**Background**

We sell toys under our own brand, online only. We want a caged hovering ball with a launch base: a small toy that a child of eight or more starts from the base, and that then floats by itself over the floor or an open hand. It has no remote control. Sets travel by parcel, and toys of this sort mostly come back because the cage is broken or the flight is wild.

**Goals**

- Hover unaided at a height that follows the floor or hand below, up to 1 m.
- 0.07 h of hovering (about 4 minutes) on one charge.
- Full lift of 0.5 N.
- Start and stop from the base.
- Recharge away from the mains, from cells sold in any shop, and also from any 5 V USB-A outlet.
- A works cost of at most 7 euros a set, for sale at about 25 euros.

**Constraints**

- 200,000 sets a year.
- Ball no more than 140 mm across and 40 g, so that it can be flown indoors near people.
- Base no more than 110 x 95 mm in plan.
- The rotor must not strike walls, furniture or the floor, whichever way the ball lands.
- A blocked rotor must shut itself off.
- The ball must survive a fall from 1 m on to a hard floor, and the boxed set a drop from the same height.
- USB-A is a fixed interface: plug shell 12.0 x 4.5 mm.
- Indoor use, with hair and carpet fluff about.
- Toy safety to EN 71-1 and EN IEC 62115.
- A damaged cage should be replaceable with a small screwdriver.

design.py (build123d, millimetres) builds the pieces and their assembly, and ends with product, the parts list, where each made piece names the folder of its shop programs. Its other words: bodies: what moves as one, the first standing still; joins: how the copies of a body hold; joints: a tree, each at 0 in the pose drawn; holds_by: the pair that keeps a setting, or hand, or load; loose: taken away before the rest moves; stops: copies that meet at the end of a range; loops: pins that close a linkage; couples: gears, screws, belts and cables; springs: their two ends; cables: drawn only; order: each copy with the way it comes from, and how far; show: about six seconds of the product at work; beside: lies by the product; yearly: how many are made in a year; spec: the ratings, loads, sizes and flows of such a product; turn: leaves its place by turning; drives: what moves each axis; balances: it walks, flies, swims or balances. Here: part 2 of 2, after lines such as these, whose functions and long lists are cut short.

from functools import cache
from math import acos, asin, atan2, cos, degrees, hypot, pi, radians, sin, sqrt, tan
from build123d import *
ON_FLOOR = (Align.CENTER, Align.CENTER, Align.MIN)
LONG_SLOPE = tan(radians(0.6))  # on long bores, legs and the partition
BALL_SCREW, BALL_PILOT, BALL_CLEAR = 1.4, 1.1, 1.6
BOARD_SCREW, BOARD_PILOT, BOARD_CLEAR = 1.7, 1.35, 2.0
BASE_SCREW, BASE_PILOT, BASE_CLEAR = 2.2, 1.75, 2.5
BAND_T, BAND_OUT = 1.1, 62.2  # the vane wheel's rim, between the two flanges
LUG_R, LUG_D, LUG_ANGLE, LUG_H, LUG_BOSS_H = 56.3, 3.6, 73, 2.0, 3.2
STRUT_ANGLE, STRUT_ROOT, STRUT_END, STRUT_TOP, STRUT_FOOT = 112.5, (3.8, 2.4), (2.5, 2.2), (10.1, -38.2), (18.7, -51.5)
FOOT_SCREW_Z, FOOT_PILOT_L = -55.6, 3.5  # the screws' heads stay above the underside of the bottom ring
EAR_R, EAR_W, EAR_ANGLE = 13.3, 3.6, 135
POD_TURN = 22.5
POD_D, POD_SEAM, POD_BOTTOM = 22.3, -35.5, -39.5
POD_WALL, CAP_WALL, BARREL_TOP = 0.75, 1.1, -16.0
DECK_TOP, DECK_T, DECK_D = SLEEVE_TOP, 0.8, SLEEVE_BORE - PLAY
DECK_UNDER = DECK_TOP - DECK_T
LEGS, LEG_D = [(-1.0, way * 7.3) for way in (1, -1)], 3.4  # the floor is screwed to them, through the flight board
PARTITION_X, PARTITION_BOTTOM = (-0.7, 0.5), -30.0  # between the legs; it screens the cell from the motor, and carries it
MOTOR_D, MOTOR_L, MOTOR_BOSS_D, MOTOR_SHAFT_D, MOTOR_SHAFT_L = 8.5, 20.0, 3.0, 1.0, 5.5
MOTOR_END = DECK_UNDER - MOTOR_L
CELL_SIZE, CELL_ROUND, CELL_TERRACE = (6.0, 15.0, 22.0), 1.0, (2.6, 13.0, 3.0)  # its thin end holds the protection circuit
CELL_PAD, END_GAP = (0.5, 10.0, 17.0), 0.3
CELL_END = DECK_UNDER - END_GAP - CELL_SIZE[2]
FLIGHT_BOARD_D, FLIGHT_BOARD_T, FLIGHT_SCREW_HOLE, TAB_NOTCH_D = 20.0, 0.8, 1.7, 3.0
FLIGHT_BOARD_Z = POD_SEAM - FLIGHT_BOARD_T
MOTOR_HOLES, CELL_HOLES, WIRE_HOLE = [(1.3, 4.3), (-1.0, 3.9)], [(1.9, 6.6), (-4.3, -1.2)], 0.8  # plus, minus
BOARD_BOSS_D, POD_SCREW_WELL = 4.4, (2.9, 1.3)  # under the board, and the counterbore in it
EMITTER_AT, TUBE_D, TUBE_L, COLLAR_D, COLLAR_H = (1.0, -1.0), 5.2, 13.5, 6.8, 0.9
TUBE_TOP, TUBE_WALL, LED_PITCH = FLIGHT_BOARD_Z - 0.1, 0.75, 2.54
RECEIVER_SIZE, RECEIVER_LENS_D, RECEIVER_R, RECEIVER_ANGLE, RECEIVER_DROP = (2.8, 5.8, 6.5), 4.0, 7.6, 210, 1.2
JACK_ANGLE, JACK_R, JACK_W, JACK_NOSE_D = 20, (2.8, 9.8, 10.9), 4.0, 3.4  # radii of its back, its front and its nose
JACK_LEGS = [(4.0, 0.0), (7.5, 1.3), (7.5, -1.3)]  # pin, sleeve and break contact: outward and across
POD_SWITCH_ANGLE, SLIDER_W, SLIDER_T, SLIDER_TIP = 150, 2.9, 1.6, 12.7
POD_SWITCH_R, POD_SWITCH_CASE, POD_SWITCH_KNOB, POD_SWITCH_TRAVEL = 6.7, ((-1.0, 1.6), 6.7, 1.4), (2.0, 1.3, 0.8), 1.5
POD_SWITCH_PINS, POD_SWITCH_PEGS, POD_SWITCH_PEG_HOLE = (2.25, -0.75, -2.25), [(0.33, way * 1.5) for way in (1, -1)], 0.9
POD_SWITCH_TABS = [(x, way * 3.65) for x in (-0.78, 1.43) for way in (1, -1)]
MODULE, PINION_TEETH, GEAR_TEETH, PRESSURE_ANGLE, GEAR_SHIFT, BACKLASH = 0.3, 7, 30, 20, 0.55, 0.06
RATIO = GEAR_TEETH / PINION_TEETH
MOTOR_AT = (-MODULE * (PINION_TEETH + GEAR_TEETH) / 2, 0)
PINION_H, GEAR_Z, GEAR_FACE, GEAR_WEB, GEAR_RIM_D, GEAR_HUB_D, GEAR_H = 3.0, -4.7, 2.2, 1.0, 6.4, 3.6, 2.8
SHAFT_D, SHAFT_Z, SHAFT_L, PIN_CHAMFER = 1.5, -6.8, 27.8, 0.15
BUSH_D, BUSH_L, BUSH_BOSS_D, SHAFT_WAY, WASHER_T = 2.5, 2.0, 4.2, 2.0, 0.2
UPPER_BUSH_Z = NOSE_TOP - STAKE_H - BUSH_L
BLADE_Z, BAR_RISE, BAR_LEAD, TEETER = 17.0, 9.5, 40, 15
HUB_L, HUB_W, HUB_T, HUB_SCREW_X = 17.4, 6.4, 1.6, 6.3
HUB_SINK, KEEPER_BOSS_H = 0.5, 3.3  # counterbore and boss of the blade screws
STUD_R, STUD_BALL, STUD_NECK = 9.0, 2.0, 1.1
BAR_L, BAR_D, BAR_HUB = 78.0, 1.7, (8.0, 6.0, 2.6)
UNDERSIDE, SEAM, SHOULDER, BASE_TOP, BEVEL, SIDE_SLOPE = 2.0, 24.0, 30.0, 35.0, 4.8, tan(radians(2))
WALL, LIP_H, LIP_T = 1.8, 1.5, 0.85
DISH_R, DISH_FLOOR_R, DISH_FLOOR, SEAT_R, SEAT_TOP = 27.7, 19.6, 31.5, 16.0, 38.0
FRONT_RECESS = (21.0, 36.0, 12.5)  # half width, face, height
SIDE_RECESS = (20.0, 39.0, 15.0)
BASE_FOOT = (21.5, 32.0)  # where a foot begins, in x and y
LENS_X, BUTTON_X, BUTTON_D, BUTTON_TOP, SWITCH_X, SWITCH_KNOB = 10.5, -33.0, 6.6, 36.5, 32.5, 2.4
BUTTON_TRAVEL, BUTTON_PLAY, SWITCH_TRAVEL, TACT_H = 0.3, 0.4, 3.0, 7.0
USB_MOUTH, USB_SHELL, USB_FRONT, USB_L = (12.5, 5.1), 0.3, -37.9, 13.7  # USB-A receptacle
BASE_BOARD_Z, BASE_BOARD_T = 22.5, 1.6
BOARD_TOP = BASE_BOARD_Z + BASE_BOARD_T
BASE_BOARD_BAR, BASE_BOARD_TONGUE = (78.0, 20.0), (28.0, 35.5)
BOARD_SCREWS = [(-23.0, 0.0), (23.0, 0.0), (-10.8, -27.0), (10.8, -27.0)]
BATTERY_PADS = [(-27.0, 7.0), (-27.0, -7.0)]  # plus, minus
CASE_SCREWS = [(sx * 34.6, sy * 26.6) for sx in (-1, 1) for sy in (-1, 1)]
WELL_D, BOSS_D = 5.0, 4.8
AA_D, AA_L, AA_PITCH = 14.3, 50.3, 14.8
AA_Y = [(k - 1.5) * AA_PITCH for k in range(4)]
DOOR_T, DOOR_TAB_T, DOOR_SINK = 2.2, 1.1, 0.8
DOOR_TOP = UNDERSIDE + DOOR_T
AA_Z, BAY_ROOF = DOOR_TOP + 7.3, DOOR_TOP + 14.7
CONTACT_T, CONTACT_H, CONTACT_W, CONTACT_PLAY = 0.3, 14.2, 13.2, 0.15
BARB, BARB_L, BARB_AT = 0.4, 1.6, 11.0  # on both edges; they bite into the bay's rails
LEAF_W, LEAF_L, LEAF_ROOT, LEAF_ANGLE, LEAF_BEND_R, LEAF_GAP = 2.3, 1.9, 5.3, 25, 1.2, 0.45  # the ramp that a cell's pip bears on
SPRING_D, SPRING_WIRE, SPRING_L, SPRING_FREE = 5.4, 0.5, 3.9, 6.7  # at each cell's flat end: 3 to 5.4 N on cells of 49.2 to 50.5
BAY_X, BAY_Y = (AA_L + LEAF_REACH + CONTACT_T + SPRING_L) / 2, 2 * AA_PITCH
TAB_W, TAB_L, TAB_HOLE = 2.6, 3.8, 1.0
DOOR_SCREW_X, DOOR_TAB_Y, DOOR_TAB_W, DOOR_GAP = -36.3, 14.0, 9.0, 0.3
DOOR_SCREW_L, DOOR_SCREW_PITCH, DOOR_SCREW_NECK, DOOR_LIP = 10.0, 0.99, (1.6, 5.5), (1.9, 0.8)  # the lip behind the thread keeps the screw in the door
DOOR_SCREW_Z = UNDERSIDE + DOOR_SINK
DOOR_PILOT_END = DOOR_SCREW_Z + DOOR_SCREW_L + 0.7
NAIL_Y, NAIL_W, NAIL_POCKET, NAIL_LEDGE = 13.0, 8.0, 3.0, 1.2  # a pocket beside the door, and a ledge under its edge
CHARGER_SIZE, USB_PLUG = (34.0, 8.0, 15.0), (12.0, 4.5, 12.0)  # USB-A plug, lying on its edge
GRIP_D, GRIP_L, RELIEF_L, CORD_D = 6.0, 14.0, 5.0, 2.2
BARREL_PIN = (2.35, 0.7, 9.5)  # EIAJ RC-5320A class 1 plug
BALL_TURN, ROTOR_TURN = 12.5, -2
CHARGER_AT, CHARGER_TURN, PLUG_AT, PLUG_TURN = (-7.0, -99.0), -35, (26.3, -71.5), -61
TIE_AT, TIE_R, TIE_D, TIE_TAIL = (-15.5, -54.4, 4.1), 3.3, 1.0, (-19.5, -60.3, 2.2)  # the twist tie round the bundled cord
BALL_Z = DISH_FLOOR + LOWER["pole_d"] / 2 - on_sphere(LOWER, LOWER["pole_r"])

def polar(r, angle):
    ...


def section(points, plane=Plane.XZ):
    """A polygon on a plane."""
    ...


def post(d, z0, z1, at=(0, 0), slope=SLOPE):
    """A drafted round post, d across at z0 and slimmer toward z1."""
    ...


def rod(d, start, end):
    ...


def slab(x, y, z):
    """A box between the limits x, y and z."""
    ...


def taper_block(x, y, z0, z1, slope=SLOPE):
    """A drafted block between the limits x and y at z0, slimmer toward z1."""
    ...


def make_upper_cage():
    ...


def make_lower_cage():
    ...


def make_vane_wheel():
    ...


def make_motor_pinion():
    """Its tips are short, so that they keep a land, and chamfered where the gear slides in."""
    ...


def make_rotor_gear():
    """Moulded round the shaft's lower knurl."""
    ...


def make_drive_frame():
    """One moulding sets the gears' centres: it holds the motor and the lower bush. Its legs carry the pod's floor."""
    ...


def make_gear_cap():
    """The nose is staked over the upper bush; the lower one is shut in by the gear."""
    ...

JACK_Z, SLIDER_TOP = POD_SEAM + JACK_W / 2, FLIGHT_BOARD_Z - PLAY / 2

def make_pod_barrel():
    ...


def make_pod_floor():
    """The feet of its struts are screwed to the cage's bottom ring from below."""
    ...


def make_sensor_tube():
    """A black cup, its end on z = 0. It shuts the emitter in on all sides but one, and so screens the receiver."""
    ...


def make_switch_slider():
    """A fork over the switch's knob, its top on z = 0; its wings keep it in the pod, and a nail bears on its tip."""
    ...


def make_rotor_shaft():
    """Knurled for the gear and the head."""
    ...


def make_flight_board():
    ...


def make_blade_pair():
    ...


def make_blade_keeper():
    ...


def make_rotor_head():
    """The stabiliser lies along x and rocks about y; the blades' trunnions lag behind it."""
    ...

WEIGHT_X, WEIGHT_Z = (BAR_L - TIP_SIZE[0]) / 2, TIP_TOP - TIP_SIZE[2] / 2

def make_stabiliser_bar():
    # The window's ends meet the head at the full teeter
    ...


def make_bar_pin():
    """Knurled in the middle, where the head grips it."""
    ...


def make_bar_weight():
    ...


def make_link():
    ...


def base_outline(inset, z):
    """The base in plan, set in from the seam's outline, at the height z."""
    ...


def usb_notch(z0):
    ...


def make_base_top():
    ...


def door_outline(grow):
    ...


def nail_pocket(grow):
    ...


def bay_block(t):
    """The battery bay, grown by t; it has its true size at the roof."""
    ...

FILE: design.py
@cache
def bottom_body(t):
    """The bottom shell as a solid, t inside its skin."""
    lean, low = SIDE_SLOPE * (SEAM - UNDERSIDE), UNDERSIDE + t
    levels, rebate = [base_outline(t + lean, low), base_outline(t, SEAM)], door_outline(t) + nail_pocket(t)
    (front_x, front_y, front_z), (side_y, side_x, side_z) = FRONT_RECESS, SIDE_RECESS
    front = [[(y, z) for y, z in ((front_y - t - 0.3, -1), (front_y - t, front_z + 0.6 * t), (front_y + 6, front_z + 5 + 1.3 * t), (front_y + 6, -1))], front_x + t]
    side = [[(side_x - t - 0.3, -1), (side_x - t, side_z + t), (side_x + 4 - 0.4 * t, side_z + t), (side_x + 10 - 0.4 * t, side_z + 6 + t), (side_x + 10 - 0.4 * t, -1)], side_y + t]
    with BuildPart() as body:
        loft(levels, ruled=True)
        for turn, (profile, half) in ((90, front), (0, side)):
            ends = [Face(Wire.make_polygon([(r, way * (half + SIDE_SLOPE * (side_z - z)), z) for r, z in profile])) for way in (1, -1)]
            with PolarLocations(0, 2, turn):
                add(Solid.make_loft([end.outer_wire() for end in ends], ruled=True), mode=Mode.SUBTRACT)
        add(post(11.5 - 2 * t, side_z + t + 0.5, low, (DOOR_SCREW_X, 0), SIDE_SLOPE))  # bulge round the door's screw
        for sx in (1, -1):
            for sy in (1, -1):
                x0, y0, u = BASE_FOOT[0] + 0.3, BASE_FOOT[1], 1.1 * t
                upper = [(x0 + u, y0 + u), (38.6 - u, y0 + u), (36.3 - 0.8 * u, 40.2 - u), (x0 + u, 38.2 - u)]
                lower = [(x0 + 2 + u, y0 + 0.8 + u), (34 - u, y0 + 0.8 + u), (32.8 - 0.8 * u, 39.5 - u), (x0 + 2 + u, 38.2 - u)]
                add(Solid.make_loft([Wire.make_polygon([(sx * x, sy * y, z) for x, y in ring]) for ring, z in ((upper, low), (lower, t))], ruled=True))
        add(bay_block(t), mode=Mode.SUBTRACT)
        extrude(rebate, amount=DOOR_TOP + t, mode=Mode.SUBTRACT)
        for at in CASE_SCREWS:
            add(post(WELL_D + 0.4 + 1.4 * t, 0, SEAM - WALL + t, at), mode=Mode.SUBTRACT)
    return body.part


def door_tab_windows():
    x = BAY_X + WALL
    return [slab((x, x + 3.5), (y - DOOR_TAB_W / 2 - DOOR_GAP, y + DOOR_TAB_W / 2 + DOOR_GAP), (DOOR_TOP - DOOR_TAB_T - 0.15, DOOR_TOP + WALL + 1)) for y in (-DOOR_TAB_Y, DOOR_TAB_Y)]


def make_base_bottom():
    skin, room = bottom_body(0), bottom_body(WALL)
    lip_out, lip_in = base_outline(WALL - LIP_T + 0.05, SEAM), base_outline(WALL, SEAM)
    with BuildPart() as lip:
        extrude(lip_out, amount=LIP_H, dir=(0, 0, 1))
        extrude(lip_in, amount=LIP_H, dir=(0, 0, 1), mode=Mode.SUBTRACT)
        add(usb_notch(SEAM - 1), mode=Mode.SUBTRACT)
    with BuildPart() as shell:
        add(skin)
        add(room, mode=Mode.SUBTRACT)
        add(lip.part)
        # Boss for the door's screw; its mouth is wide enough for the thread to draw back into it
        with Locations((DOOR_SCREW_X, 0)):
            add(post(BOSS_D + 0.3, DOOR_TOP + 1, DOOR_PILOT_END + 1.2))
            add(rod(BASE_PILOT, (0, 0, 0), (0, 0, DOOR_PILOT_END)), mode=Mode.SUBTRACT)
            add(rod(BASE_CLEAR, (0, 0, 0), (0, 0, DOOR_SCREW_Z + DOOR_SCREW_NECK[1])), mode=Mode.SUBTRACT)
        for at in CASE_SCREWS:
            add(rod(BASE_CLEAR, (*at, SEAM - 3), (*at, SEAM)), mode=Mode.SUBTRACT)
        add(door_tab_windows(), mode=Mode.SUBTRACT)
        # Ribs between the cells
        for y in (-AA_PITCH, 0, AA_PITCH):
            add(taper_block((-20, 20), (y - 0.6, y + 0.6), BAY_ROOF, BAY_ROOF - 4.5))
        # Rails that the contacts slide behind
        for way, rails in ((1, (-BAY_Y, 0, BAY_Y)), (-1, (-BAY_Y, -AA_PITCH, AA_PITCH, BAY_Y))):
            for y in rails:
                face = BAY_X - CONTACT_T - CONTACT_PLAY
                add(taper_block((way * (face - 1.3), way * face), (y - 1.7, y + 1.7), BAY_ROOF, DOOR_TOP + 0.3))
                add(taper_block((way * (face - 0.6), way * (BAY_X + 1)), (y - 0.65, y + 0.65), BAY_ROOF, DOOR_TOP + 0.3))
        # Ways for the two solder tabs
        for y in (AA_Y[0], AA_Y[-1]):
            add(slab((-BAY_X, -BAY_X + 1.1), (y - TAB_W / 2 - 0.3, y + TAB_W / 2 + 0.3), (BAY_ROOF, BAY_ROOF + WALL)), mode=Mode.SUBTRACT)
    return shell.part


def nail_ledge():
    """The room under the door's edge that a nail hooks into."""
    edge = DOOR_GAP - BAY_X - WALL
    return slab((edge - 1, edge + NAIL_LEDGE), (NAIL_Y - NAIL_W / 2, NAIL_Y + NAIL_W / 2), (DOOR_T - DOOR_TAB_T, DOOR_T + 1))


def make_battery_door():
    outline, edge = door_outline(-DOOR_GAP), BAY_X + WALL - DOOR_GAP
    with BuildPart() as door:
        extrude(outline, amount=DOOR_T)
        for y in (-DOOR_TAB_Y, DOOR_TAB_Y):
            add(slab((edge, edge + 2.3), (y - DOOR_TAB_W / 2, y + DOOR_TAB_W / 2), (DOOR_T - DOOR_TAB_T, DOOR_T)))
        add(nail_ledge(), mode=Mode.SUBTRACT)
        with Locations((DOOR_SCREW_X, 0)):
            Cylinder(DOOR_LIP[0] / 2, DOOR_T, align=ON_FLOOR, mode=Mode.SUBTRACT)
            add(rod(BASE_CLEAR, (0, 0, DOOR_SINK + DOOR_LIP[1]), (0, 0, DOOR_T)), mode=Mode.SUBTRACT)
            Cylinder(BASE_SCREW + 0.05, DOOR_SINK, align=ON_FLOOR, mode=Mode.SUBTRACT)
    return door.part


BUTTON_FLANGE_Z, BUTTON_H = BASE_TOP - WALL - BUTTON_PLAY - BOARD_TOP - TACT_H, BUTTON_TOP - BOARD_TOP - TACT_H


def make_button():
    """z = 0 is the tip of the push switch; the flange stands clear of the lid, so that nothing holds the switch down."""
    roof, top = BUTTON_FLANGE_Z, BUTTON_H
    with BuildPart() as button:
        add(post(BUTTON_D, roof, top))
        fillet(edges().sort_by(Axis.Z)[-1], 0.8)
        add(rod(BUTTON_D + 2.2, (0, 0, roof - 1), (0, 0, roof)))  # flange that keeps it in
        add(post(BUTTON_D - 2.0, roof - 1, top - 1.2), mode=Mode.SUBTRACT)
        add(post(2.2, top - 1.2, 0))  # stem
    return button.part


LEAF_K = 0.5
LEAF_FLAT = radians(LEAF_ANGLE) * (LEAF_BEND_R + LEAF_K * CONTACT_T) + LEAF_L


def contact_plate(leaves, tab):
    """A contact in its own plane: y runs toward the bay's roof, and the leaves rise toward +z."""
    width, half = CONTACT_W + AA_PITCH * (len(leaves) - 1), LEAF_W / 2
    a, r = radians(LEAF_ANGLE), LEAF_BEND_R
    arc = lambda radius, angle: (LEAF_ROOT + radius * sin(angle), r + CONTACT_T - radius * cos(angle))
    tip = lambda radius: (arc(radius, a)[0] + LEAF_L * cos(a), arc(radius, a)[1] + LEAF_L * sin(a))
    with BuildPart() as leaf:
        with BuildSketch(Plane.YZ):
            with BuildLine():
                for radius in (r, r + CONTACT_T):
                    ThreePointArc(arc(radius, 0), arc(radius, a / 2), arc(radius, a))
                Line(arc(r, 0), arc(r + CONTACT_T, 0))
                Polyline(arc(r, a), tip(r), tip(r + CONTACT_T), arc(r + CONTACT_T, a))
            make_face()
        extrude(amount=half, both=True)
    with BuildPart() as contact:
        with BuildSketch():
            RectangleRounded(width, CONTACT_H, 0.5, align=(Align.CENTER, Align.MIN))
            Polygon((-width / 2 - BARB, BARB_AT), (width / 2 + BARB, BARB_AT), (width / 2, BARB_AT + BARB_L), (-width / 2, BARB_AT + BARB_L), align=None)
            if tab:
                with Locations((0, CONTACT_H)):
                    Rectangle(TAB_W, TAB_L, align=(Align.CENTER, Align.MIN))
                with Locations((0, CONTACT_H + TAB_L - TAB_W / 2)):
                    Circle(TAB_HOLE / 2, mode=Mode.SUBTRACT)
            with Locations(*[(x, LEAF_ROOT) for x in leaves]):
                Rectangle(LEAF_W + 2 * LEAF_GAP, LEAF_FLAT + LEAF_GAP, align=(Align.CENTER, Align.MIN), mode=Mode.SUBTRACT)
        extrude(amount=CONTACT_T)
        with Locations(*[(x, 0) for x in leaves]):
            add(leaf.part)
    return contact.part


def make_end_contact():
    return contact_plate([0], True)


def make_bridge_contact():
    return contact_plate([-AA_PITCH / 2, AA_PITCH / 2], False)


def make_contact_spring():
    return make_ring(SPRING_D - 2 * SPRING_WIRE, SPRING_D, SPRING_L)


USB_PINS = [(x, USB_FRONT + USB_L - 0.7) for x in (-3.5, -1.0, 1.0, 3.5)]
USB_LUGS = [(way * (USB_MOUTH[0] + USB_SHELL) / 2, USB_FRONT + USB_L - 3.4) for way in (-1, 1)]
LED_HOLES = [[(x, way * LED_PITCH / 2) for way in (-1, 1)] for x in (-LENS_X, LENS_X)]
TACT_HOLES = [(BUTTON_X + x, y) for x in (-2.25, 2.25) for y in (-3.25, 3.25)]  # the two legs at each x are one pole
SWITCH_HOLES = [(SWITCH_X, y) for y in (-LED_PITCH, 0, LED_PITCH)]
LEAD_HOLE, LUG_HOLE = 1.0, 2.0


def base_board_outline():
    (length, width), (tongue, reach) = BASE_BOARD_BAR, BASE_BOARD_TONGUE
    right = [(tongue / 2, -reach), (tongue / 2, -width / 2), (length / 2, -width / 2), (length / 2, width / 2)]
    with BuildSketch() as outline:
        Polygon(*right, *[(-x, y) for x, y in right[::-1]], align=None)
        fillet(vertices(), 1.5)
    return outline.sketch


def make_base_board():
    outline = base_board_outline()
    with BuildPart() as board:
        with BuildSketch():
            add(outline)
            for d, places in ((BOARD_CLEAR, BOARD_SCREWS), (LUG_HOLE, USB_LUGS), (LEAD_HOLE, [*USB_PINS, *LED_HOLES[0], *LED_HOLES[1], *TACT_HOLES, *SWITCH_HOLES, *BATTERY_PADS])):
                with Locations(*places):
                    Circle(d / 2, mode=Mode.SUBTRACT)
        extrude(amount=BASE_BOARD_T)
    return board.part


# ---------------------------------------------------------------- bought parts


def make_screw(d, length, neck=None):
    """Pan-head tapping screw with a cross recess. neck: the diameter and length of a captive screw's plain shank."""
    r, h = 0.95 * d, 0.83 * d
    shank = [(d / 2, -neck[1]), (neck[0] / 2, -neck[1]), (neck[0] / 2, 0)] if neck else [(d / 2, 0)]
    with BuildPart() as screw:
        revolve(section([(0, -length), (0.1 * d, -length), (d / 2, 0.8 * d - length), *shank, (r, 0), (r, 0.58 * h), (0.66 * r, h), (0, h)]), Axis.Z)
        with Locations((0, 0, h)):
            for turn in (0, 90):
                Box(1.05 * d, 0.25 * d, h, rotation=(0, 0, turn), mode=Mode.SUBTRACT)
    return screw.part


def make_ring(bore, d, length):
    with BuildPart() as ring:
        Cylinder(d / 2, length, align=ON_FLOOR)
        Cylinder(bore / 2, length, align=ON_FLOOR, mode=Mode.SUBTRACT)
    return ring.part


def make_motor():
    with BuildPart() as motor:
        add(rod(MOTOR_D, (0, 0, 0), (0, 0, -MOTOR_L)))
        chamfer(edges().filter_by(GeomType.CIRCLE), 0.3)
        add(rod(MOTOR_BOSS_D, (0, 0, 0), (0, 0, 0.6)))
        add(rod(MOTOR_SHAFT_D + 0.04, (0, 0, 1), (0, 0, 1.5 - MOTOR_L)), mode=Mode.SUBTRACT)
        add(rod(MOTOR_D - 1.3, (0, 0, -2), (0, 0, 3 - MOTOR_L)), mode=Mode.SUBTRACT)
    return motor.part


def make_motor_rotor():
    with BuildPart() as rotor:
        add(rod(MOTOR_SHAFT_D, (0, 0, MOTOR_SHAFT_L), (0, 0, 1.55 - MOTOR_L)))
        add(rod(MOTOR_D - 1.6, (0, 0, -2.05), (0, 0, 3.05 - MOTOR_L)))
    return rotor.part


def make_pouch_cell():
    with BuildPart() as cell:
        with BuildSketch():
            RectangleRounded(*CELL_SIZE[:2], CELL_ROUND)
        extrude(amount=CELL_SIZE[2] - CELL_TERRACE[2])
        with BuildSketch(Plane.XY.offset(CELL_SIZE[2] - CELL_TERRACE[2])):
            RectangleRounded(*CELL_TERRACE[:2], CELL_ROUND)
        extrude(amount=CELL_TERRACE[2])
    return cell.part


def make_cell_pad():
    with BuildPart() as pad:
        Box(*CELL_PAD, align=ON_FLOOR)
    return pad.part


def make_led(leads, flange=True):
    """A 3 mm diode, its base on z = 0; its leads are cut to length."""
    with BuildPart() as led:
        Cylinder(1.5, 5.2, align=ON_FLOOR)
        fillet(edges().sort_by(Axis.Z)[-1], 1.4)
        if flange:
            Cylinder(1.9, 1.0, align=ON_FLOOR)
        for y in (-LED_PITCH / 2, LED_PITCH / 2):
            add(slab((-0.25, 0.25), (y - 0.25, y + 0.25), (0, -leads)))
    return led.part


def make_receiver():
    """Its leads rise from z = 0; the lens looks toward +x."""
    with BuildPart() as receiver:
        Box(*RECEIVER_SIZE, align=(Align.CENTER, Align.CENTER, Align.MAX))
        with Locations((RECEIVER_SIZE[0] / 2, 0, -3.8)):
            Sphere(RECEIVER_LENS_D / 2)
        with GridLocations(0, LED_PITCH, 1, 3):
            Box(0.4, 0.5, RECEIVER_DROP + POD_SEAM - POD_BOTTOM + 0.6, align=ON_FLOOR)
    return receiver.part


def make_charge_jack():
    """It stands on z = 0, x from the pod's axis."""
    (back, front, nose), axis = JACK_R, JACK_W / 2
    with BuildPart() as jack:
        add(slab((back, front), (-axis, axis), (0, JACK_W)))
        add(rod(JACK_NOSE_D, (front, 0, axis), (nose, 0, axis)))
        add(rod(BARREL_PIN[0] + 0.2, (back + 0.7, 0, axis), (nose, 0, axis)), mode=Mode.SUBTRACT)
        add(rod(BARREL_PIN[1] - 0.05, (back, 0, axis), (nose - 0.8, 0, axis)))
        with Locations(*JACK_LEGS):
            Box(0.6, 0.3, FLIGHT_BOARD_T + 0.6, align=(Align.CENTER, Align.CENTER, Align.MAX))
    return jack.part


def make_pod_switch():
    """It hangs from z = 0, with its three terminals, two pegs and four tabs; the knob points to +x."""
    (back, face), width, height = POD_SWITCH_CASE
    slot = (POD_SWITCH_KNOB[1] + POD_SWITCH_TRAVEL) / 2 + 0.05
    with BuildPart() as case:
        add(slab((back, face), (-width / 2, width / 2), (0, -height)))
        for y in POD_SWITCH_PINS:
            add(slab((back - 0.9, back), (y - 0.2, y + 0.2), (0, -0.15)))
        with Locations(*POD_SWITCH_TABS):
            Box(0.3, 0.7, 0.15, align=(Align.CENTER, Align.CENTER, Align.MAX))
        with Locations(*POD_SWITCH_PEGS):
            Cylinder(POD_SWITCH_PEG_HOLE / 2 - 0.07, 0.5, align=ON_FLOOR)
        add(slab((0, face - 0.3), (-slot - 0.8, slot + 0.8), (-0.25, 0.25 - height)), mode=Mode.SUBTRACT)
        add(slab((0, face), (-slot, slot), (-0.25, 0.25 - height)), mode=Mode.SUBTRACT)
    return case.part


def make_pod_switch_knob():
    ((_, face), _, height), (reach, width, t) = POD_SWITCH_CASE, POD_SWITCH_KNOB
    z = (-(height - t) / 2, -(height + t) / 2)
    with BuildPart() as knob:
        add(slab((0.05, face - 0.35), (-width / 2 - 0.8, width / 2 + 0.8), z))
        add(slab((face - 0.35, face + reach), (-width / 2, width / 2), z))
    return knob.part


def leads_through_board(places, origin, size=(0.6, 0.4)):
    return [slab((x - origin - size[0] / 2, x - origin + size[0] / 2), (y - size[1] / 2, y + size[1] / 2), (0.5, -BASE_BOARD_T - 0.7)) for x, y in places]


def make_power_switch():
    with BuildPart() as case:
        Box(4.4, 10.0, 4.2, align=ON_FLOOR)
        add(leads_through_board(SWITCH_HOLES, SWITCH_X))
        with Locations((0, 0, 1.5)):
            Box(3.4, 5.0 + SWITCH_TRAVEL, 2.2, align=ON_FLOOR, mode=Mode.SUBTRACT)
            Box(SWITCH_KNOB + 0.1, SWITCH_KNOB + SWITCH_TRAVEL + 0.2, 3, align=ON_FLOOR, mode=Mode.SUBTRACT)
    return case.part


def make_power_switch_knob():
    with BuildPart() as knob:
        add(slab((-1.65, 1.65), (-2.5, 2.5), (1.55, 3.65)))
        with Locations((0, 0, 3.65)):
            Box(SWITCH_KNOB, SWITCH_KNOB, BUTTON_TOP + 0.3 - BOARD_TOP - 3.65, align=ON_FLOOR)
    return knob.part


def make_push_switch():
    with BuildPart() as case:
        Box(6.0, 6.0, 3.6, align=ON_FLOOR)
        add(leads_through_board(TACT_HOLES, BUTTON_X, (0.6, 0.6)))
        add(rod(3.6, (0, 0, 2), (0, 0, 4)), mode=Mode.SUBTRACT)
        add(rod(4.7, (0, 0, 2.2 - BUTTON_TRAVEL), (0, 0, 3.0)), mode=Mode.SUBTRACT)
    return case.part


def make_push_switch_plunger():
    with BuildPart() as plunger:
        add(rod(3.5, (0, 0, 2.2), (0, 0, TACT_H)))
        add(rod(4.6, (0, 0, 2.2), (0, 0, 3.0)))
    return plunger.part


def make_usb_socket():
    """USB-A receptacle shell, in the base's plan; z = 0 is the board's face."""
    (w, h), s = USB_MOUTH, USB_SHELL
    mouth = Plane.XZ.offset(-USB_FRONT)
    with BuildPart() as shell:
        with BuildSketch(mouth):
            with Locations((0, h / 2 + s)):
                RectangleRounded(w + 2 * s, h + 2 * s, 0.6)
        extrude(amount=-USB_L)
        with BuildSketch(mouth):
            with Locations((0, h / 2 + s + 0.1)):
                RectangleRounded(w + 2 * s + 0.9, h + 2 * s + 0.3, 0.8)
        extrude(amount=-0.4)
        add(slab((-w / 2, w / 2), (USB_FRONT, USB_FRONT + USB_L - 1.5), (s, s + h)), mode=Mode.SUBTRACT)
        add(leads_through_board(USB_PINS, 0))
        add(leads_through_board(USB_LUGS, 0, (s, 1.6)))
    return shell.part


def make_usb_tongue():
    (w, h), s = USB_MOUTH, USB_SHELL
    with BuildPart() as tongue:
        add(slab((-w / 2, w / 2), (USB_FRONT + 9, USB_FRONT + USB_L - 1.5), (s, s + h)))
        add(slab((-5.5, 5.5), (USB_FRONT + 0.4, USB_FRONT + 9), (s + h - 2.5, s + h - 0.65)))
    return tongue.part


def make_aa_cell():
    with BuildPart() as cell:
        Cylinder(AA_D / 2, AA_L - 1.2, align=ON_FLOOR)
        chamfer(edges().filter_by(GeomType.CIRCLE), 0.4)
        Cylinder(2.55, AA_L, align=ON_FLOOR)
    return cell.part


def make_charger():
    """The long plug body, which holds the charger; x = 0 is its front face."""
    length, width, height = CHARGER_SIZE
    with BuildPart() as body:
        with BuildSketch(Plane.XZ):
            Polygon((0, -height / 2), (0, height / 2), (5 - length, height / 2), (-length, height / 2 - 3), (-length, 3 - height / 2), (5 - length, -height / 2), align=None)
        extrude(amount=width / 2, both=True)
        chamfer([e for f in faces().filter_by(Axis.Y) for e in f.edges()], 1.4)
        add(Solid.make_cone(2.6, 1.9, RELIEF_L, Plane((-length, 0, 0), z_dir=(-1, 0, 0))))
        # A sunk panel in each side
        for way in (1, -1):
            add(slab((6 - length, -3), (way * (width / 2 - 0.3), way * width), (-4.4, 4.4)), mode=Mode.SUBTRACT)
    return body.part


def make_usb_plug():
    length, thick, wide = USB_PLUG
    with BuildPart() as shell:
        with BuildSketch(Plane.YZ):
            RectangleRounded(thick, wide, 0.6)
            Rectangle(thick - 0.6, wide - 0.6, mode=Mode.SUBTRACT)
        extrude(amount=length)
        with Locations((6.5, 0, -3), (6.5, 0, 3)):
            Box(2.0, 2 * thick, 2.4, mode=Mode.SUBTRACT)
    return shell.part


def make_usb_plug_insert():
    length, thick, wide = USB_PLUG
    with BuildPart() as insert:
        add(slab((0, length - 0.2), (0.1, thick / 2 - 0.3), (0.3 - wide / 2, wide / 2 - 0.3)))
    return insert.part


def make_plug_grip():
    """x = 0 is the shoulder behind the pin."""
    r = GRIP_D / 2
    with BuildPart() as grip:
        revolve(section([(0, 0), (0, r - 0.5), (-0.6, r), (-GRIP_L, r), (-GRIP_L, r - 0.6), (-GRIP_L - RELIEF_L, 1.8), (-GRIP_L - RELIEF_L, 0)], Plane.XY), Axis.X)
        for x in (1.3, 3.0):
            with Locations(Location((-GRIP_L - x, 0, 0), (0, 90, 0))):
                Torus(r - 0.4 - 0.12 * x, 0.5, mode=Mode.SUBTRACT)
    return grip.part


# ---------------------------------------------------------------- where everything stands

BALL = Location((0, 0, BALL_Z), (0, 0, BALL_TURN))
POD = BALL * Rot(0, 0, POD_TURN)
ROTOR = Location((0, 0, BALL_Z + BLADE_Z), (0, 0, ROTOR_TURN))
BAR = ROTOR * Location((0, 0, BAR_RISE), (0, 0, BAR_LEAD))
MOTOR_FRONT = POD * Pos(*MOTOR_AT, DECK_UNDER)
CELL_FACE = POD * Location((PARTITION_X[1], 0, DECK_UNDER), (0, degrees(atan2(LONG_SLOPE, 1)), 0)) * Pos(0, 0, CELL_END - DECK_UNDER)
POD_SWITCH_AT = POD * Rot(0, 0, POD_SWITCH_ANGLE) * Pos(POD_SWITCH_R, 0, FLIGHT_BOARD_Z)
CHARGER = Location((*CHARGER_AT, CHARGER_SIZE[2] / 2), (0, 0, CHARGER_TURN))
PLUG = Location((*PLUG_AT, GRIP_D / 2), (0, 0, PLUG_TURN))
FLIP = Rot(180, 0, 0)


def contact_place(way, y):
    """Against the bay's end wall on that side, its leaves toward the cells."""
    return Plane((way * BAY_X, y, BAY_ROOF - CONTACT_H), x_dir=(0, -way, 0), z_dir=(-way, 0, 0)).location


# From the foot of each cell's spring toward its pip
AA_PLACES = [Pos(way * (CONTACT_T - BAY_X), y, AA_Z) * Rot(0, way * 90, 0) for way, y in zip((1, -1, 1, -1), AA_Y)]


def point(place, *local):
    return [round(v, 4) for v in (place * Pos(*local)).position]


def heading(place, *local):
    return [round(v, 6) for v in (place * Pos(*local)).position - place.position]


if __name__ == "__main__":
    link, weight, bush = make_link(), make_bar_weight(), make_ring(SHAFT_D + 0.04, BUSH_D, BUSH_L)
    cage_screw, blade_screw = make_screw(BALL_SCREW, 6), make_screw(BALL_SCREW, 4)
    case_screw, board_screw = make_screw(BASE_SCREW, 8), make_screw(BOARD_SCREW, 6)
    end_contact, bridge_contact, spring, aa_cell = make_end_contact(), make_bridge_contact(), make_contact_spring(), make_aa_cell()
    lens_z = SEAT_TOP + 0.8 - 5.2
    lens = make_led(lens_z - BASE_BOARD_Z + 0.7)
    emitter = make_led(POD_SEAM + 0.6 - TUBE_TOP + TUBE_WALL, flange=False)
    switched_off = POD_SWITCH_AT * Pos(0, POD_SWITCH_TRAVEL / 2)
    assembly = Compound(children=[
        Location() * make_base_bottom(),  # Base bottom-1
        Location() * make_base_top(),  # Base top-1
        *[Pos(*at, SEAM - WALL) * FLIP * case_screw for at in CASE_SCREWS],  # Case screw
        Pos(0, 0, UNDERSIDE) * make_battery_door(),  # Battery door-1
        Pos(DOOR_SCREW_X, 0, DOOR_SCREW_Z) * FLIP * make_screw(BASE_SCREW, DOOR_SCREW_L, DOOR_SCREW_NECK),  # Door screw-1
        *[contact_place(-1, y) * end_contact for y in (AA_Y[0], AA_Y[-1])],  # End contact
        *[contact_place(way, y) * bridge_contact for way, y in ((1, -AA_PITCH), (-1, 0), (1, AA_PITCH))],  # Bridge contact
        *[place * spring for place in AA_PLACES],  # Contact spring
        *[place * Pos(0, 0, SPRING_L) * aa_cell for place in AA_PLACES],  # AA cell
        Pos(0, 0, BASE_BOARD_Z) * make_base_board(),  # Base board-1
        *[Pos(*at, BASE_BOARD_Z) * FLIP * board_screw for at in BOARD_SCREWS],  # Board screw
        Pos(0, 0, BOARD_TOP) * make_usb_socket(),  # USB socket-1
        Pos(0, 0, BOARD_TOP) * make_usb_tongue(),  # USB socket tongue-1
        Pos(-LENS_X, 0, lens_z) * lens,  # Start emitter-1
        Pos(LENS_X, 0, lens_z) * lens,  # Status lamp-1
        Pos(SWITCH_X, 0, BOARD_TOP) * make_power_switch(),  # Power switch-1
        Pos(SWITCH_X, -SWITCH_TRAVEL / 2, BOARD_TOP) * make_power_switch_knob(),  # Power switch knob-1
        Pos(BUTTON_X, 0, BOARD_TOP) * make_push_switch(),  # Push switch-1
        Pos(BUTTON_X, 0, BOARD_TOP) * make_push_switch_plunger(),  # Push switch plunger-1
        Pos(BUTTON_X, 0, BOARD_TOP + TACT_H) * make_button(),  # Button-1
        BALL * make_lower_cage(),  # Lower cage-1
        BALL * make_vane_wheel(),  # Vane wheel-1
        BALL * make_upper_cage(),  # Upper cage-1
        *[BALL * Pos(*polar(LUG_R, LUG_ANGLE + 90 * k), BAND_T / 2 + LUG_H) * cage_screw for k in range(4)],  # Cage screw
        POD * make_drive_frame(),  # Drive frame-1
        POD * make_gear_cap(),  # Gear cap-1
        *[BALL * Pos(*polar(EAR_R, EAR_ANGLE + 180 * k), DECK_TOP + CAP_WALL) * cage_screw for k in range(2)],  # Cap screw
        *[POD * Pos(0, 0, z) * bush for z in (SHAFT_Z, UPPER_BUSH_Z)],  # Bush
        MOTOR_FRONT * make_motor(),  # Motor-1
        MOTOR_FRONT * make_motor_rotor(),  # Motor rotor-1
        MOTOR_FRONT * Location((0, 0, MOTOR_SHAFT_L - PINION_H), (0, 0, 180 / PINION_TEETH)) * make_motor_pinion(),  # Motor pinion-1
        POD * Pos(0, 0, GEAR_Z) * make_rotor_gear(),  # Rotor gear-1
        POD * Pos(0, 0, GEAR_Z + GEAR_H) * make_ring(SHAFT_D + 0.1, 3.2, WASHER_T),  # Thrust washer-1
        POD * Pos(0, 0, SHAFT_Z) * make_rotor_shaft(),  # Rotor shaft-1
        POD * make_pod_barrel(),  # Pod barrel-1
        POD * make_pod_floor(),  # Pod floor-1
        *[POD * Pos(*at, POD_BOTTOM + POD_SCREW_WELL[1]) * FLIP * cage_screw for at in LEGS],  # Pod screw
        *[BALL * Pos(*polar(STRUT_FOOT[0], STRUT_ANGLE + 180 * k), FOOT_SCREW_Z) * FLIP * cage_screw for k in range(2)],  # Foot screw
        CELL_FACE * Pos(CELL_PAD[0] / 2, 0, 1.5) * make_cell_pad(),  # Cell pad-1
        CELL_FACE * Pos(CELL_PAD[0] + CELL_SIZE[0] / 2, 0) * make_pouch_cell(),  # Flight cell-1
        POD * Pos(0, 0, FLIGHT_BOARD_Z) * make_flight_board(),  # Flight board-1
        POD * Pos(*EMITTER_AT, TUBE_TOP - TUBE_WALL) * Rot(180, 0, 90) * emitter,  # Height emitter-1
        POD * Pos(*EMITTER_AT, TUBE_TOP) * make_sensor_tube(),  # Sensor tube-1
        POD * Rot(0, 0, RECEIVER_ANGLE) * Pos(RECEIVER_R, 0, POD_BOTTOM - RECEIVER_DROP) * make_receiver(),  # Infrared receiver-1
        POD * Location((0, 0, POD_SEAM), (0, 0, JACK_ANGLE)) * make_charge_jack(),  # Charge jack-1
        POD_SWITCH_AT * make_pod_switch(),  # Pod switch-1
        switched_off * make_pod_switch_knob(),  # Pod switch knob-1
        switched_off * Pos(0, 0, SLIDER_TOP - FLIGHT_BOARD_Z) * make_switch_slider(),  # Switch slider-1
        ROTOR * Rot(0, 0, BAR_LEAD) * make_rotor_head(),  # Rotor head-1
        ROTOR * make_blade_pair(),  # Blade pair-1
        ROTOR * make_blade_keeper(),  # Blade keeper-1
        *[ROTOR * Pos(way * HUB_SCREW_X, 0, HUB_T - HUB_SINK) * blade_screw for way in (1, -1)],  # Blade screw
        BAR * make_stabiliser_bar(),  # Stabiliser bar-1
        BAR * Pos(0, BAR_HUB[1] / 2) * Rot(90, 0, 0) * make_bar_pin(),  # Bar pin-1
        *[BAR * Pos(way * WEIGHT_X, 0, WEIGHT_Z) * weight for way in (1, -1)],  # Bar weight
        *[ROTOR * Pos(0, way * STUD_R, BAR_RISE / 2) * Rot(90, 0, 90) * link for way in (1, -1)],  # Link
        CHARGER * make_charger(),  # Charger-1
        CHARGER * make_usb_plug(),  # USB plug-1
        CHARGER * make_usb_plug_insert(),  # USB plug insert-1
        PLUG * make_plug_grip(),  # Plug grip-1
        PLUG * Rot(0, 90, 0) * make_ring(BARREL_PIN[1], BARREL_PIN[0], BARREL_PIN[2] - 1.2),  # Plug pin-1
        PLUG * Pos(BARREL_PIN[2] - 1.2, 0) * Rot(0, 90, 0) * make_ring(BARREL_PIN[1], BARREL_PIN[0], 1.2),  # Plug tip-1
    ])

RED, BLACK, CREAM, MAGENTA = "#e8321c plastic", "#202022 plastic", "#eee6d2 plastic", "#c8288c plastic"
UP, DOWN = [0, 0, 1], [0, 0, -1]
MOTOR = "coreless DC motor 8.5 x 20, 3.7 V 5 W, 53000 rpm, knurled shaft"
INFRARED_LED = "infrared LED 3 mm, 1.3 V 30 mA 0.04 W"
SOCKET, CHARGER_UNIT, PLUG_UNIT = "USB-A socket, right angle", "USB charger plug 5 V to 4.2 V 0.1 A", "DC plug 2.35 x 0.7, moulded on"
POWER_SWITCH, PUSH_SWITCH, POD_SWITCH = "slide switch 0.5 A, 9 mm knob", "tactile switch 6 x 6 x 7", "slide switch MSK-12C02, 2 mm knob"


def made(name, material, finish, **more):
    return {name: {"folder": name.lower().replace(" ", "_"), "material": material, "finish": finish, **more}}


def copies(name, count):
    return [f"{name}-{k + 1}" for k in range(count)]


def put(names, way, travel):
    return {"put": [names] if isinstance(names, str) else names, "from": way, "travel": travel}


def pod_wire(d, colour, *through, hole):
    """A wire in the pod, through points with their directions, and down into a hole of the flight board."""
    points = [*through, ((*hole, POD_SEAM), DOWN)]
    return {"d": d, "finish": f"{colour} plastic", "through": [["ball", point(POD, *at), heading(POD, *way)] for at, way in points]}


def motor_loop(way):
    """From the motor's end up beside it and down again."""
    x, z = MOTOR_AT[0], MOTOR_END
    return [((x - 1.5, way * 1.2, z), DOWN), ((x - 1.5, way * 3.2, z - 1.9), (0, way, 0)), ((x - 1.9, way * 5.1, z + 0.5), UP), ((x - 1.9, way * 5.4, z + 7), UP),
            ((x - 0.3, way * 6.3, z + 8.8), (0.9, 0.5 * way, 0)), ((x + 1.4, way * 7.0, z + 7), DOWN), ((x + 1.4, way * 6.0, z - 1.5), (0, -0.3 * way, -1))]


def cell_lead(x):
    """From the cell's top down its edge."""
    edge, top = -CELL_SIZE[1] / 2, CELL_END + CELL_SIZE[2]
    return [((x, -CELL_TERRACE[1] / 2, top - 1), (0, -1, 0)), ((x, edge - 1.0, top - 3), DOWN), ((x - 0.3, edge - 1.0, CELL_END + 0.3), DOWN)]


TAB_Z, LOOP_Z = BAY_ROOF + TAB_L - TAB_W / 2, BAY_ROOF + WALL + 0.6
CORD = [((-44, -68, 8.5), (-0.5, 1, 0.1)), ((-42, -55, 9), (1, 0.7, 0)), ((-15.5, -55.6, 4.9), (1, 0, -0.15)), ((2, -59.5, 1.2), (1, 0, 0)), ((10, -54, 1.2), (0, 1, 0)), ((0, -50.5, 1.3), (-1, -0.1, 0)),
        ((-15.5, -54.5, 2.5), (-1, -0.35, 0)), ((-32, -62, 2), (-1, -0.5, 0)), ((-44, -64, 3), (-1, 0.5, 0.2)), ((-43, -52.5, 8), (1, 0.5, 0.1)), ((-15.5, -53.2, 4.9), (1, 0.05, -0.1)), ((4, -48.5, 4.2), (1, 0, -0.05))]
SPRUNG_CONTACTS = ["End contact-1", *copies("Bridge contact", 3)]

product = {
    "name": "Caged hovering ball with launch base",
    "yearly": 200000,
    "pieces": {
        **made("Upper cage", "PP", RED),
        **made("Lower cage", "PP", RED),
        **made("Vane wheel", "PP", RED),
        **made("Drive frame", "PA6", RED),
        **made("Gear cap", "PA6", RED, set=True),
        **made("Pod barrel", "PP", RED),
        **made("Pod floor", "PA6", RED),
        **made("Sensor tube", "PP", BLACK),
        **made("Switch slider", "acetal (POM)", BLACK),
        **made("Motor pinion", "PA6", CREAM),
        **made("Rotor gear", "acetal (POM)", "white plastic"),
        **made("Rotor shaft", "stainless steel 304", "stainless steel"),
        **made("Rotor head", "acetal (POM)", CREAM),
        **made("Blade pair", "PP", "#efe9e2 plastic"),
        **made("Blade keeper", "ABS", RED),
        **made("Stabiliser bar", "PA6", CREAM),
        **made("Bar pin", "stainless steel 304", "stainless steel"),
        **made("Bar weight", "mild steel S235", "zinc steel"),
        **made("Link", "acetal (POM)", CREAM),
        **made("Flight board", "FR4", "green"),
        **made("Base top", "ABS", BLACK),
        **made("Base bottom", "ABS", BLACK),
        **made("Battery door", "ABS", BLACK),
        **made("Button", "ABS", BLACK),
        **made("End contact", "spring steel", "nickel"),
        **made("Bridge contact", "spring steel", "nickel"),
        **made("Contact spring", "spring steel", "nickel"),
        **made("Base board", "FR4", "green"),
        "Motor": {"bought": MOTOR, "finish": "steel", "grams": 4.0},
        "Motor rotor": {"bought": MOTOR, "finish": "steel", "grams": 1.0},

        "Bush": {"bought": "oil-filled plain bearing 1.5 x 2.5 x 2", "material": "sintered bronze", "finish": "bronze", "grams": 0.04},
        "Thrust washer": {"bought": "thrust washer 1.6 x 3.2 x 0.2", "material": "PTFE", "finish": "white plastic", "grams": 0.003},
        "Flight cell": {"bought": "lithium polymer cell 601522, 3.7 V 130 mAh 25C, two leads, with a thermistor that its own protection circuit reads", "finish": "aluminium", "grams": 3.4},
        "Cell pad": {"bought": "double-sided foam tape 0.5", "material": "foam", "finish": "white plastic", "grams": 0.03},
        "Height emitter": {"bought": f"flangeless {INFRARED_LED}", "finish": "clear", "grams": 0.12},
        "Infrared receiver": {"bought": "infrared receiver TSOP38238, 38 kHz", "finish": "black plastic", "grams": 0.25},
        "Charge jack": {"bought": "DC jack for a 2.35 x 0.7 plug, through-hole, with break contact", "finish": "black plastic", "grams": 0.25},
        "Pod switch": {"bought": POD_SWITCH, "finish": "steel", "grams": 0.07},
        "Pod switch knob": {"bought": POD_SWITCH, "finish": "black plastic", "grams": 0.01},
        "Cage screw": {"bought": "TAPPING 1.4x6"},
        "Cap screw": {"bought": "TAPPING 1.4x6"},
        "Pod screw": {"bought": "TAPPING 1.4x6"},
        "Foot screw": {"bought": "TAPPING 1.4x6"},
        "Blade screw": {"bought": "TAPPING 1.4x4"},
        "Case screw": {"bought": "TAPPING 2.2x8"},
        "Door screw": {"bought": "captive tapping screw 2.2 x 10, pan head, necked shank", "material": "cold-heading steel C10C", "finish": "zinc steel", "grams": 0.3,
                       "threads": [{"male": True, "d": BASE_SCREW, "pitch": -DOOR_SCREW_PITCH, "from": [0, 0, -DOOR_SCREW_NECK[1]], "to": [0, 0, -DOOR_SCREW_L]}]},
        "Board screw": {"bought": "TAPPING 1.7x6"},
        "AA cell": {"bought": "CELL AA", "grams": 23},
        "USB socket": {"bought": SOCKET, "finish": "nickel", "grams": 1.3},
        "USB socket tongue": {"bought": SOCKET, "finish": "white plastic", "grams": 0.5},
        "Start emitter": {"bought": INFRARED_LED, "finish": "clear", "grams": 0.15},
        "Status lamp": {"bought": "red LED 3 mm, 5 mA", "finish": "#a01010 plastic", "grams": 0.15},
        "Power switch": {"bought": POWER_SWITCH, "finish": "steel", "grams": 0.4},
        "Power switch knob": {"bought": POWER_SWITCH, "finish": "black plastic", "grams": 0.1},
        "Push switch": {"bought": PUSH_SWITCH, "finish": "black plastic", "grams": 0.25},
        "Push switch plunger": {"bought": PUSH_SWITCH, "finish": "black plastic", "grams": 0.05},
        "Charger": {"bought": CHARGER_UNIT, "finish": MAGENTA, "grams": 4.0},
        "USB plug": {"bought": CHARGER_UNIT, "finish": "nickel", "grams": 1.2},
        "USB plug insert": {"bought": CHARGER_UNIT, "finish": "white plastic", "grams": 0.4},
        "Plug grip": {"bought": PLUG_UNIT, "finish": MAGENTA, "grams": 0.8},
        "Plug pin": {"bought": PLUG_UNIT, "finish": "nickel", "grams": 0.25},
        "Plug tip": {"bought": PLUG_UNIT, "finish": "#d8c020 plastic", "grams": 0.01},
    },
    "bodies": {
        "base": ["Base bottom-1"],
        "button": ["Button-1", "Push switch plunger-1"],  # the button only rests on the plunger
        "power knob": ["Power switch knob-1"],
        "ball": ["Lower cage-1", "Vane wheel-1", "Upper cage-1", *copies("Cage screw", 4), "Drive frame-1", "Gear cap-1", *copies("Cap screw", 2), *copies("Bush", 2), "Motor-1", "Pod barrel-1", "Pod floor-1",
                 *copies("Pod screw", 2), *copies("Foot screw", 2), "Cell pad-1", "Flight cell-1", "Flight board-1", "Height emitter-1", "Sensor tube-1", "Infrared receiver-1", "Charge jack-1", "Pod switch-1"],
        "pod knob": ["Pod switch knob-1", "Switch slider-1"],  # the slider only straddles the knob
        "motor rotor": ["Motor rotor-1", "Motor pinion-1"],
        "rotor": ["Rotor shaft-1", "Rotor gear-1", "Thrust washer-1", "Rotor head-1", "Bar pin-1"],
        "blades": ["Blade pair-1", "Blade keeper-1", *copies("Blade screw", 2)],
        "bar": ["Stabiliser bar-1", *copies("Bar weight", 2)],
        "link 1": ["Link-1"],
        "link 2": ["Link-2"],
    },
    "joins": [
        ["Motor-1", "Drive frame-1", "press"],  # on six crush ribs
        ["Motor pinion-1", "Motor rotor-1", "press"],  # the shaft's knurl is drawn plain
        ["Bush-1", "Drive frame-1", "press"],
        ["Bush-2", "Gear cap-1", "press"],
        ["Gear cap-1", "Bush-2", "stake"],
        ["Rotor gear-1", "Rotor shaft-1", "overmould"],
        ["Rotor shaft-1", "Rotor head-1", "press"],
        ["Bar pin-1", "Rotor head-1", "press"],
        *[["Stabiliser bar-1", name, "overmould"] for name in copies("Bar weight", 2)],
        # The tape sticks by its own two faces
        ["Cell pad-1", "Drive frame-1", "glue"],
        ["Flight cell-1", "Cell pad-1", "glue"],
        *[[name, "Base bottom-1", "press"] for name in (*SPRUNG_CONTACTS, "End contact-2")],  # by their barbs
        *[[spring, plate, "solder"] for spring, plate in zip(copies("Contact spring", 4), SPRUNG_CONTACTS)],
        *[[name, "Flight board-1", "solder"] for name in ("Height emitter-1", "Infrared receiver-1", "Charge jack-1", "Pod switch-1")],
        *[[name, "Base board-1", "solder"] for name in ("USB socket-1", "Start emitter-1", "Status lamp-1", "Power switch-1", "Push switch-1")],
    ],
    "joints": [
        {"name": "power", "type": "slide", "on": "base", "moves": "power knob", "at": [SWITCH_X, 0, BOARD_TOP + 2.6], "axis": [0, 1, 0], "range": [0, SWITCH_TRAVEL], "holds_by": ["Power switch knob-1", "Power switch-1"]},
        {"name": "start", "type": "slide", "on": "base", "moves": "button", "at": [BUTTON_X, 0, BOARD_TOP + 3], "axis": DOWN, "range": [0, BUTTON_TRAVEL], "holds_by": ["Push switch plunger-1", "Push switch-1"]},
        # The ball only stands on the base and flies free, up to 1 m; of its six freedoms only climb and spin are given
        {"name": "flight", "type": "turn-slide", "on": "base", "moves": "ball", "at": [0, 0, DISH_FLOOR], "axis": UP, "range": [0, 1000], "loose": True},
        {"name": "pod switch", "type": "slide", "on": "ball", "moves": "pod knob", "at": point(POD_SWITCH_AT, 0.7, 0, -0.7), "axis": heading(POD_SWITCH_AT, 0, -1, 0), "range": [0, POD_SWITCH_TRAVEL], "holds_by": ["Pod switch knob-1", "Pod switch-1"]},
        {"name": "rotor", "type": "hinge", "on": "ball", "moves": "rotor", "at": point(POD, 0, 0, 0), "axis": UP},
        {"name": "motor", "type": "hinge", "on": "ball", "moves": "motor rotor", "at": point(MOTOR_FRONT, 0, 0, 0), "axis": UP},
        {"name": "teeter", "type": "hinge", "on": "rotor", "moves": "bar", "at": point(BAR, 0, 0, 0), "axis": heading(BAR, 0, 1, 0), "range": [-TEETER, TEETER], "holds_by": "load"},
        # The links snap on their balls, and keep the blades within 10 degrees each way; this hinge is given no range of its own
        {"name": "feather", "type": "hinge", "on": "rotor", "moves": "blades", "at": point(ROTOR, 0, 0, 0), "axis": heading(ROTOR, 1, 0, 0)},
        *[{"name": f"link {k}", "type": "ball", "on": "bar", "moves": f"link {k}", "at": point(ROTOR, 0, way * STUD_R, BAR_RISE), "axis": UP} for k, way in ((1, 1), (2, -1))],
    ],
    "loops": [{"between": [f"link {k}", "blades"], "type": "ball", "at": point(ROTOR, 0, way * STUD_R, 0)} for k, way in ((1, 1), (2, -1))],
    "springs": [{"copy": name, "from": ["base", point(place, 0, 0, 0)], "to": ["base", point(place, 0, 0, SPRING_L)]} for name, place in zip(copies("Contact spring", 4), AA_PLACES)],
    "stops": [{"joint": "teeter", "at": way * TEETER, "between": ["Stabiliser bar-1", "Rotor head-1"]} for way in (1, -1)],
    # The gears run greased, nylon on acetal
    "couples": [{"follows": "motor", "drive": "rotor", "ratio": -RATIO, "between": ["Motor pinion-1", "Rotor gear-1"]}],
    # The motor (taken as 0.42 ohm, 0.65 mN m an ampere) gives 1.2 mN m at 1.9 A, and 1.7 at 2.75 A; times 4.29 at 95% efficiency.
    # The ball's 0.34 N hover at 6900 rpm and 4.9 mN m; at 3.7 V the rotor reaches 8300 rpm and lifts 0.49 N.
    "drives": [{"joint": "rotor", "by": ["Motor-1", "Motor rotor-1"], "rated": 0.0049, "peak": 0.007, "speed": 49800}],
    "balances": True,
    # Ball, 3.7 V from the pouch cell, 1.5 A hovering and 2.75 A climbing: a MOSFET pulses the motor through two wires and starts it softly;
    #   a stalled rotor draws 5 A, which trips the cell's protection;
    #   behind the pod switch, 40 mA for the controller, the emitter and the receiver, which are soldered to the board;
    #   the jack leads to the cell through a resetting fuse, against a wrong lead, and its break contact stops the motor while the plug is in.
    # Base, 6 V from four AA cells by two wires, 0.15 A: behind a MOSFET against reversed cells, a resetting fuse and the power switch a 5 V regulator feeds
    #   the USB socket, the controller, the start emitter and the status lamp; the button starts and stops the ball.
    # Lead, 4.2 V 0.1 A from the charger in the USB plug to the barrel plug.
    # The two controllers' programs are left out
    "cables": [
        # The motor's wires and the base's lie in loops, and the cell's cross the board from one side, so that pod and base swing open with them soldered
        pod_wire(0.5, "red", *motor_loop(1), ((-1.4, 4.7, -32.3), (1, -0.1, -0.15)), hole=MOTOR_HOLES[0]),
        pod_wire(0.5, "blue", *motor_loop(-1), ((-2.8, -2.0, -32.0), (0.4, 1, -0.15)), ((-1.5, 1.9, -32.8), (0.3, 1, -0.3)), hole=MOTOR_HOLES[1]),
        pod_wire(0.6, "red", *cell_lead(4.4), ((3.5, -6.0, -32.2), (-0.4, 1, 0)), ((1.0, 1.0, -31.5), (-0.1, 1, 0)), ((1.2, 4.4, -31.6), (0.3, 1, -0.2)), hole=CELL_HOLES[0]),
        pod_wire(0.6, "black", *cell_lead(3.4), ((2.0, -6.0, -32.6), (-0.6, 1, -0.1)), ((-0.8, -2.9, -33.1), (-1, 0.6, 0)), ((-2.4, -2.0, -33.3), (-1, 0.4, -0.1)), hole=CELL_HOLES[1]),
        *[{"d": 0.9, "finish": f"{colour} plastic", "through": [
            ["base", [CONTACT_T - BAY_X, way * AA_Y[-1], TAB_Z + 0.3], [1, 0, 0]], ["base", [6, way * 22, LOOP_Z], [1, 0, 0]], ["base", [10, way * 18, LOOP_Z], [0, -way, 0]], ["base", [6, way * 14, LOOP_Z], [-1, 0, 0]],
            ["base", [-17, way * 14, LOOP_Z], [-1, 0, 0]], ["base", [-23, way * 13.5, BOARD_TOP + 0.8], [-1, -0.3 * way, 1]], ["base", [-26.5, way * 10, BOARD_TOP + 3.3], [-0.3, -way, 0]], ["base", [*pad, BOARD_TOP], DOWN]]}
          for colour, way, pad in zip(("red", "black"), (1, -1), BATTERY_PADS)],
        {"d": CORD_D, "finish": MAGENTA, "through": [["base", point(CHARGER, -CHARGER_SIZE[0] - RELIEF_L, 0, 0), heading(CHARGER, -1, 0, 0)], *[["base", list(at), list(way)] for at, way in CORD], ["base", point(PLUG, -GRIP_L - RELIEF_L, 0, 0), heading(PLUG, 1, 0, 0)]]},
        {"d": TIE_D, "finish": "white plastic", "through": [["base", list(TIE_TAIL), [1, 1, -0.2]], *[["base", [TIE_AT[0] + angle / 300 - 0.7, TIE_AT[1] + polar(TIE_R, angle)[0], TIE_AT[2] + polar(TIE_R, angle)[1]], [0, *polar(1, angle + 90)]] for angle in range(-120, 301, 60)]]},
    ],
    "beside": ["Charger-1", "USB plug-1", "USB plug insert-1", "Plug grip-1", "Plug pin-1", "Plug tip-1"],
    "order": [
        put("Base bottom-1", UP, 40),
        *[step for spring, plate, place in zip(copies("Contact spring", 4), SPRUNG_CONTACTS, AA_PLACES) for step in (
            {"group": f"sprung {plate}", "steps": [put(plate, UP, 10), put(spring, heading(place, 0, 0, 1), 5)]}, put(f"@sprung {plate}", DOWN, 25))],
        put("End contact-2", DOWN, 25),
        {"group": "base board", "steps": [
            put("Base board-1", UP, 10),
            put(["USB socket-1", "USB socket tongue-1"], UP, 10),
            put(["Push switch-1", "Push switch plunger-1"], UP, 10),
            put(["Power switch-1", "Power switch knob-1"], UP, 10),
            put(["Start emitter-1", "Status lamp-1"], UP, 15),
        ]},
        {"group": "lid", "steps": [put("Base top-1", UP, 20), put("Button-1", DOWN, 20), put("@base board", DOWN, 25), put(copies("Board screw", 4), DOWN, 12)]},
        put("@lid", UP, 25),
        put(copies("Case screw", 4), DOWN, 35),
        put(copies("AA cell", 4), DOWN, 25),
        {"put": ["Battery door-1"], "turn": {"at": [BAY_X + WALL, 0, DOOR_TOP - DOOR_TAB_T], "axis": [0, -1, 0], "angle": 12}, "path": [[-3, 0, -0.64], [0, 0, -15]]},
        put("Door screw-1", DOWN, 14),  # it taps its way through the door's lip
        {"group": "motor", "steps": [put(["Motor-1", "Motor rotor-1"], UP, 10), put("Motor pinion-1", UP, 8)]},
        # Bar and gear are not put on, but moulded round weights and shaft
        {"group": "bar", "steps": [put(copies("Bar weight", 2), UP, 10), put("Stabiliser bar-1", UP, 10)]},
        {"group": "shaft", "steps": [put("Rotor shaft-1", UP, 10), put("Rotor gear-1", DOWN, 8), put("Thrust washer-1", UP, 28)]},
        {"group": "rotor", "steps": [
            put("Rotor head-1", UP, 10),
            put("Blade pair-1", UP, 20),
            put("Blade keeper-1", DOWN, 8),
            put(copies("Blade screw", 2), UP, 8),
            put("@bar", UP, 8),
            put("Bar pin-1", heading(BAR, 0, 1, 0), 9),
            put("Link-1", heading(ROTOR, 0, 1, 0), 5),
            put("Link-2", heading(ROTOR, 0, -1, 0), 5),
        ]},
        {"group": "cap", "steps": [put("Gear cap-1", UP, 10), put("Bush-2", UP, 6)]},
        {"group": "drive", "steps": [
            put("Drive frame-1", UP, 10),
            put("Bush-1", UP, 6),
            put("@motor", DOWN, 40),
            put("Cell pad-1", heading(POD, 1, 0, 0), 15),
            put("Flight cell-1", heading(POD, 1, 0, 0), 15),
        ]},
        {"group": "flight board", "steps": [
            put("Flight board-1", UP, 10),
            put(["Pod switch-1", "Pod switch knob-1"], DOWN, 8),
            put("Charge jack-1", UP, 8),
            put("Sensor tube-1", DOWN, 8),
            put("Height emitter-1", DOWN, 18),
        ]},
        # The receiver's leads pass up through the floor, and are soldered from above
        {"group": "pod floor", "steps": [put("Pod floor-1", UP, 10), put("Switch slider-1", UP, 8), put("@flight board", UP, 20), put("Infrared receiver-1", DOWN, 10)]},
        {"group": "ball", "steps": [
            put("Vane wheel-1", UP, 10),
            put("@drive", UP, 45),
            put("@shaft", UP, 12),  # the gears mesh in sight, before the cap is on
            put("@cap", UP, 32),
            put(copies("Cap screw", 2), UP, 10),
            put("@rotor", UP, 15),  # pressed on while the partition stands on an anvil
            put("Pod barrel-1", DOWN, 30),
            put("@pod floor", DOWN, 20),
            put(copies("Pod screw", 2), DOWN, 20),
            put("Lower cage-1", DOWN, 60),
            put(copies("Foot screw", 2), DOWN, 20),
            put("Upper cage-1", UP, 35),
            put(copies("Cage screw", 4), UP, 10),
        ]},
        put("@ball", UP, 20),
        put(["Charger-1", "USB plug-1", "USB plug insert-1"], UP, 20),
        put(["Plug grip-1", "Plug pin-1", "Plug tip-1"], UP, 20),
    ],
    "show": [
        {"move": {"pod switch": POD_SWITCH_TRAVEL, "power": SWITCH_TRAVEL}, "seconds": 0.5},
        {"move": {"start": BUTTON_TRAVEL}, "seconds": 0.3},
        {"move": {"start": 0, "rotor": 540}, "seconds": 0.7},
        {"move": {"rotor": 1980, "flight.slide": 70, "flight.turn": -180, "teeter": 12}, "seconds": 1.5, "steady": True},
        {"move": {"rotor": 3420, "flight.slide": 90, "flight.turn": -360, "teeter": -12}, "seconds": 1.5, "steady": True},
        {"move": {"rotor": 4680, "flight.slide": 0, "flight.turn": -540, "teeter": 0}, "seconds": 1.5, "steady": True},
    ],
    "spec": {"grams": 202, "volts": 3.7, "watts": 5.5, "run_hours": 0.07, "loads": [{"on": "Blade pair-1", "newtons": 0.5, "way": UP}, {"joint": "rotor", "newton_metres": 0.015}]},
}
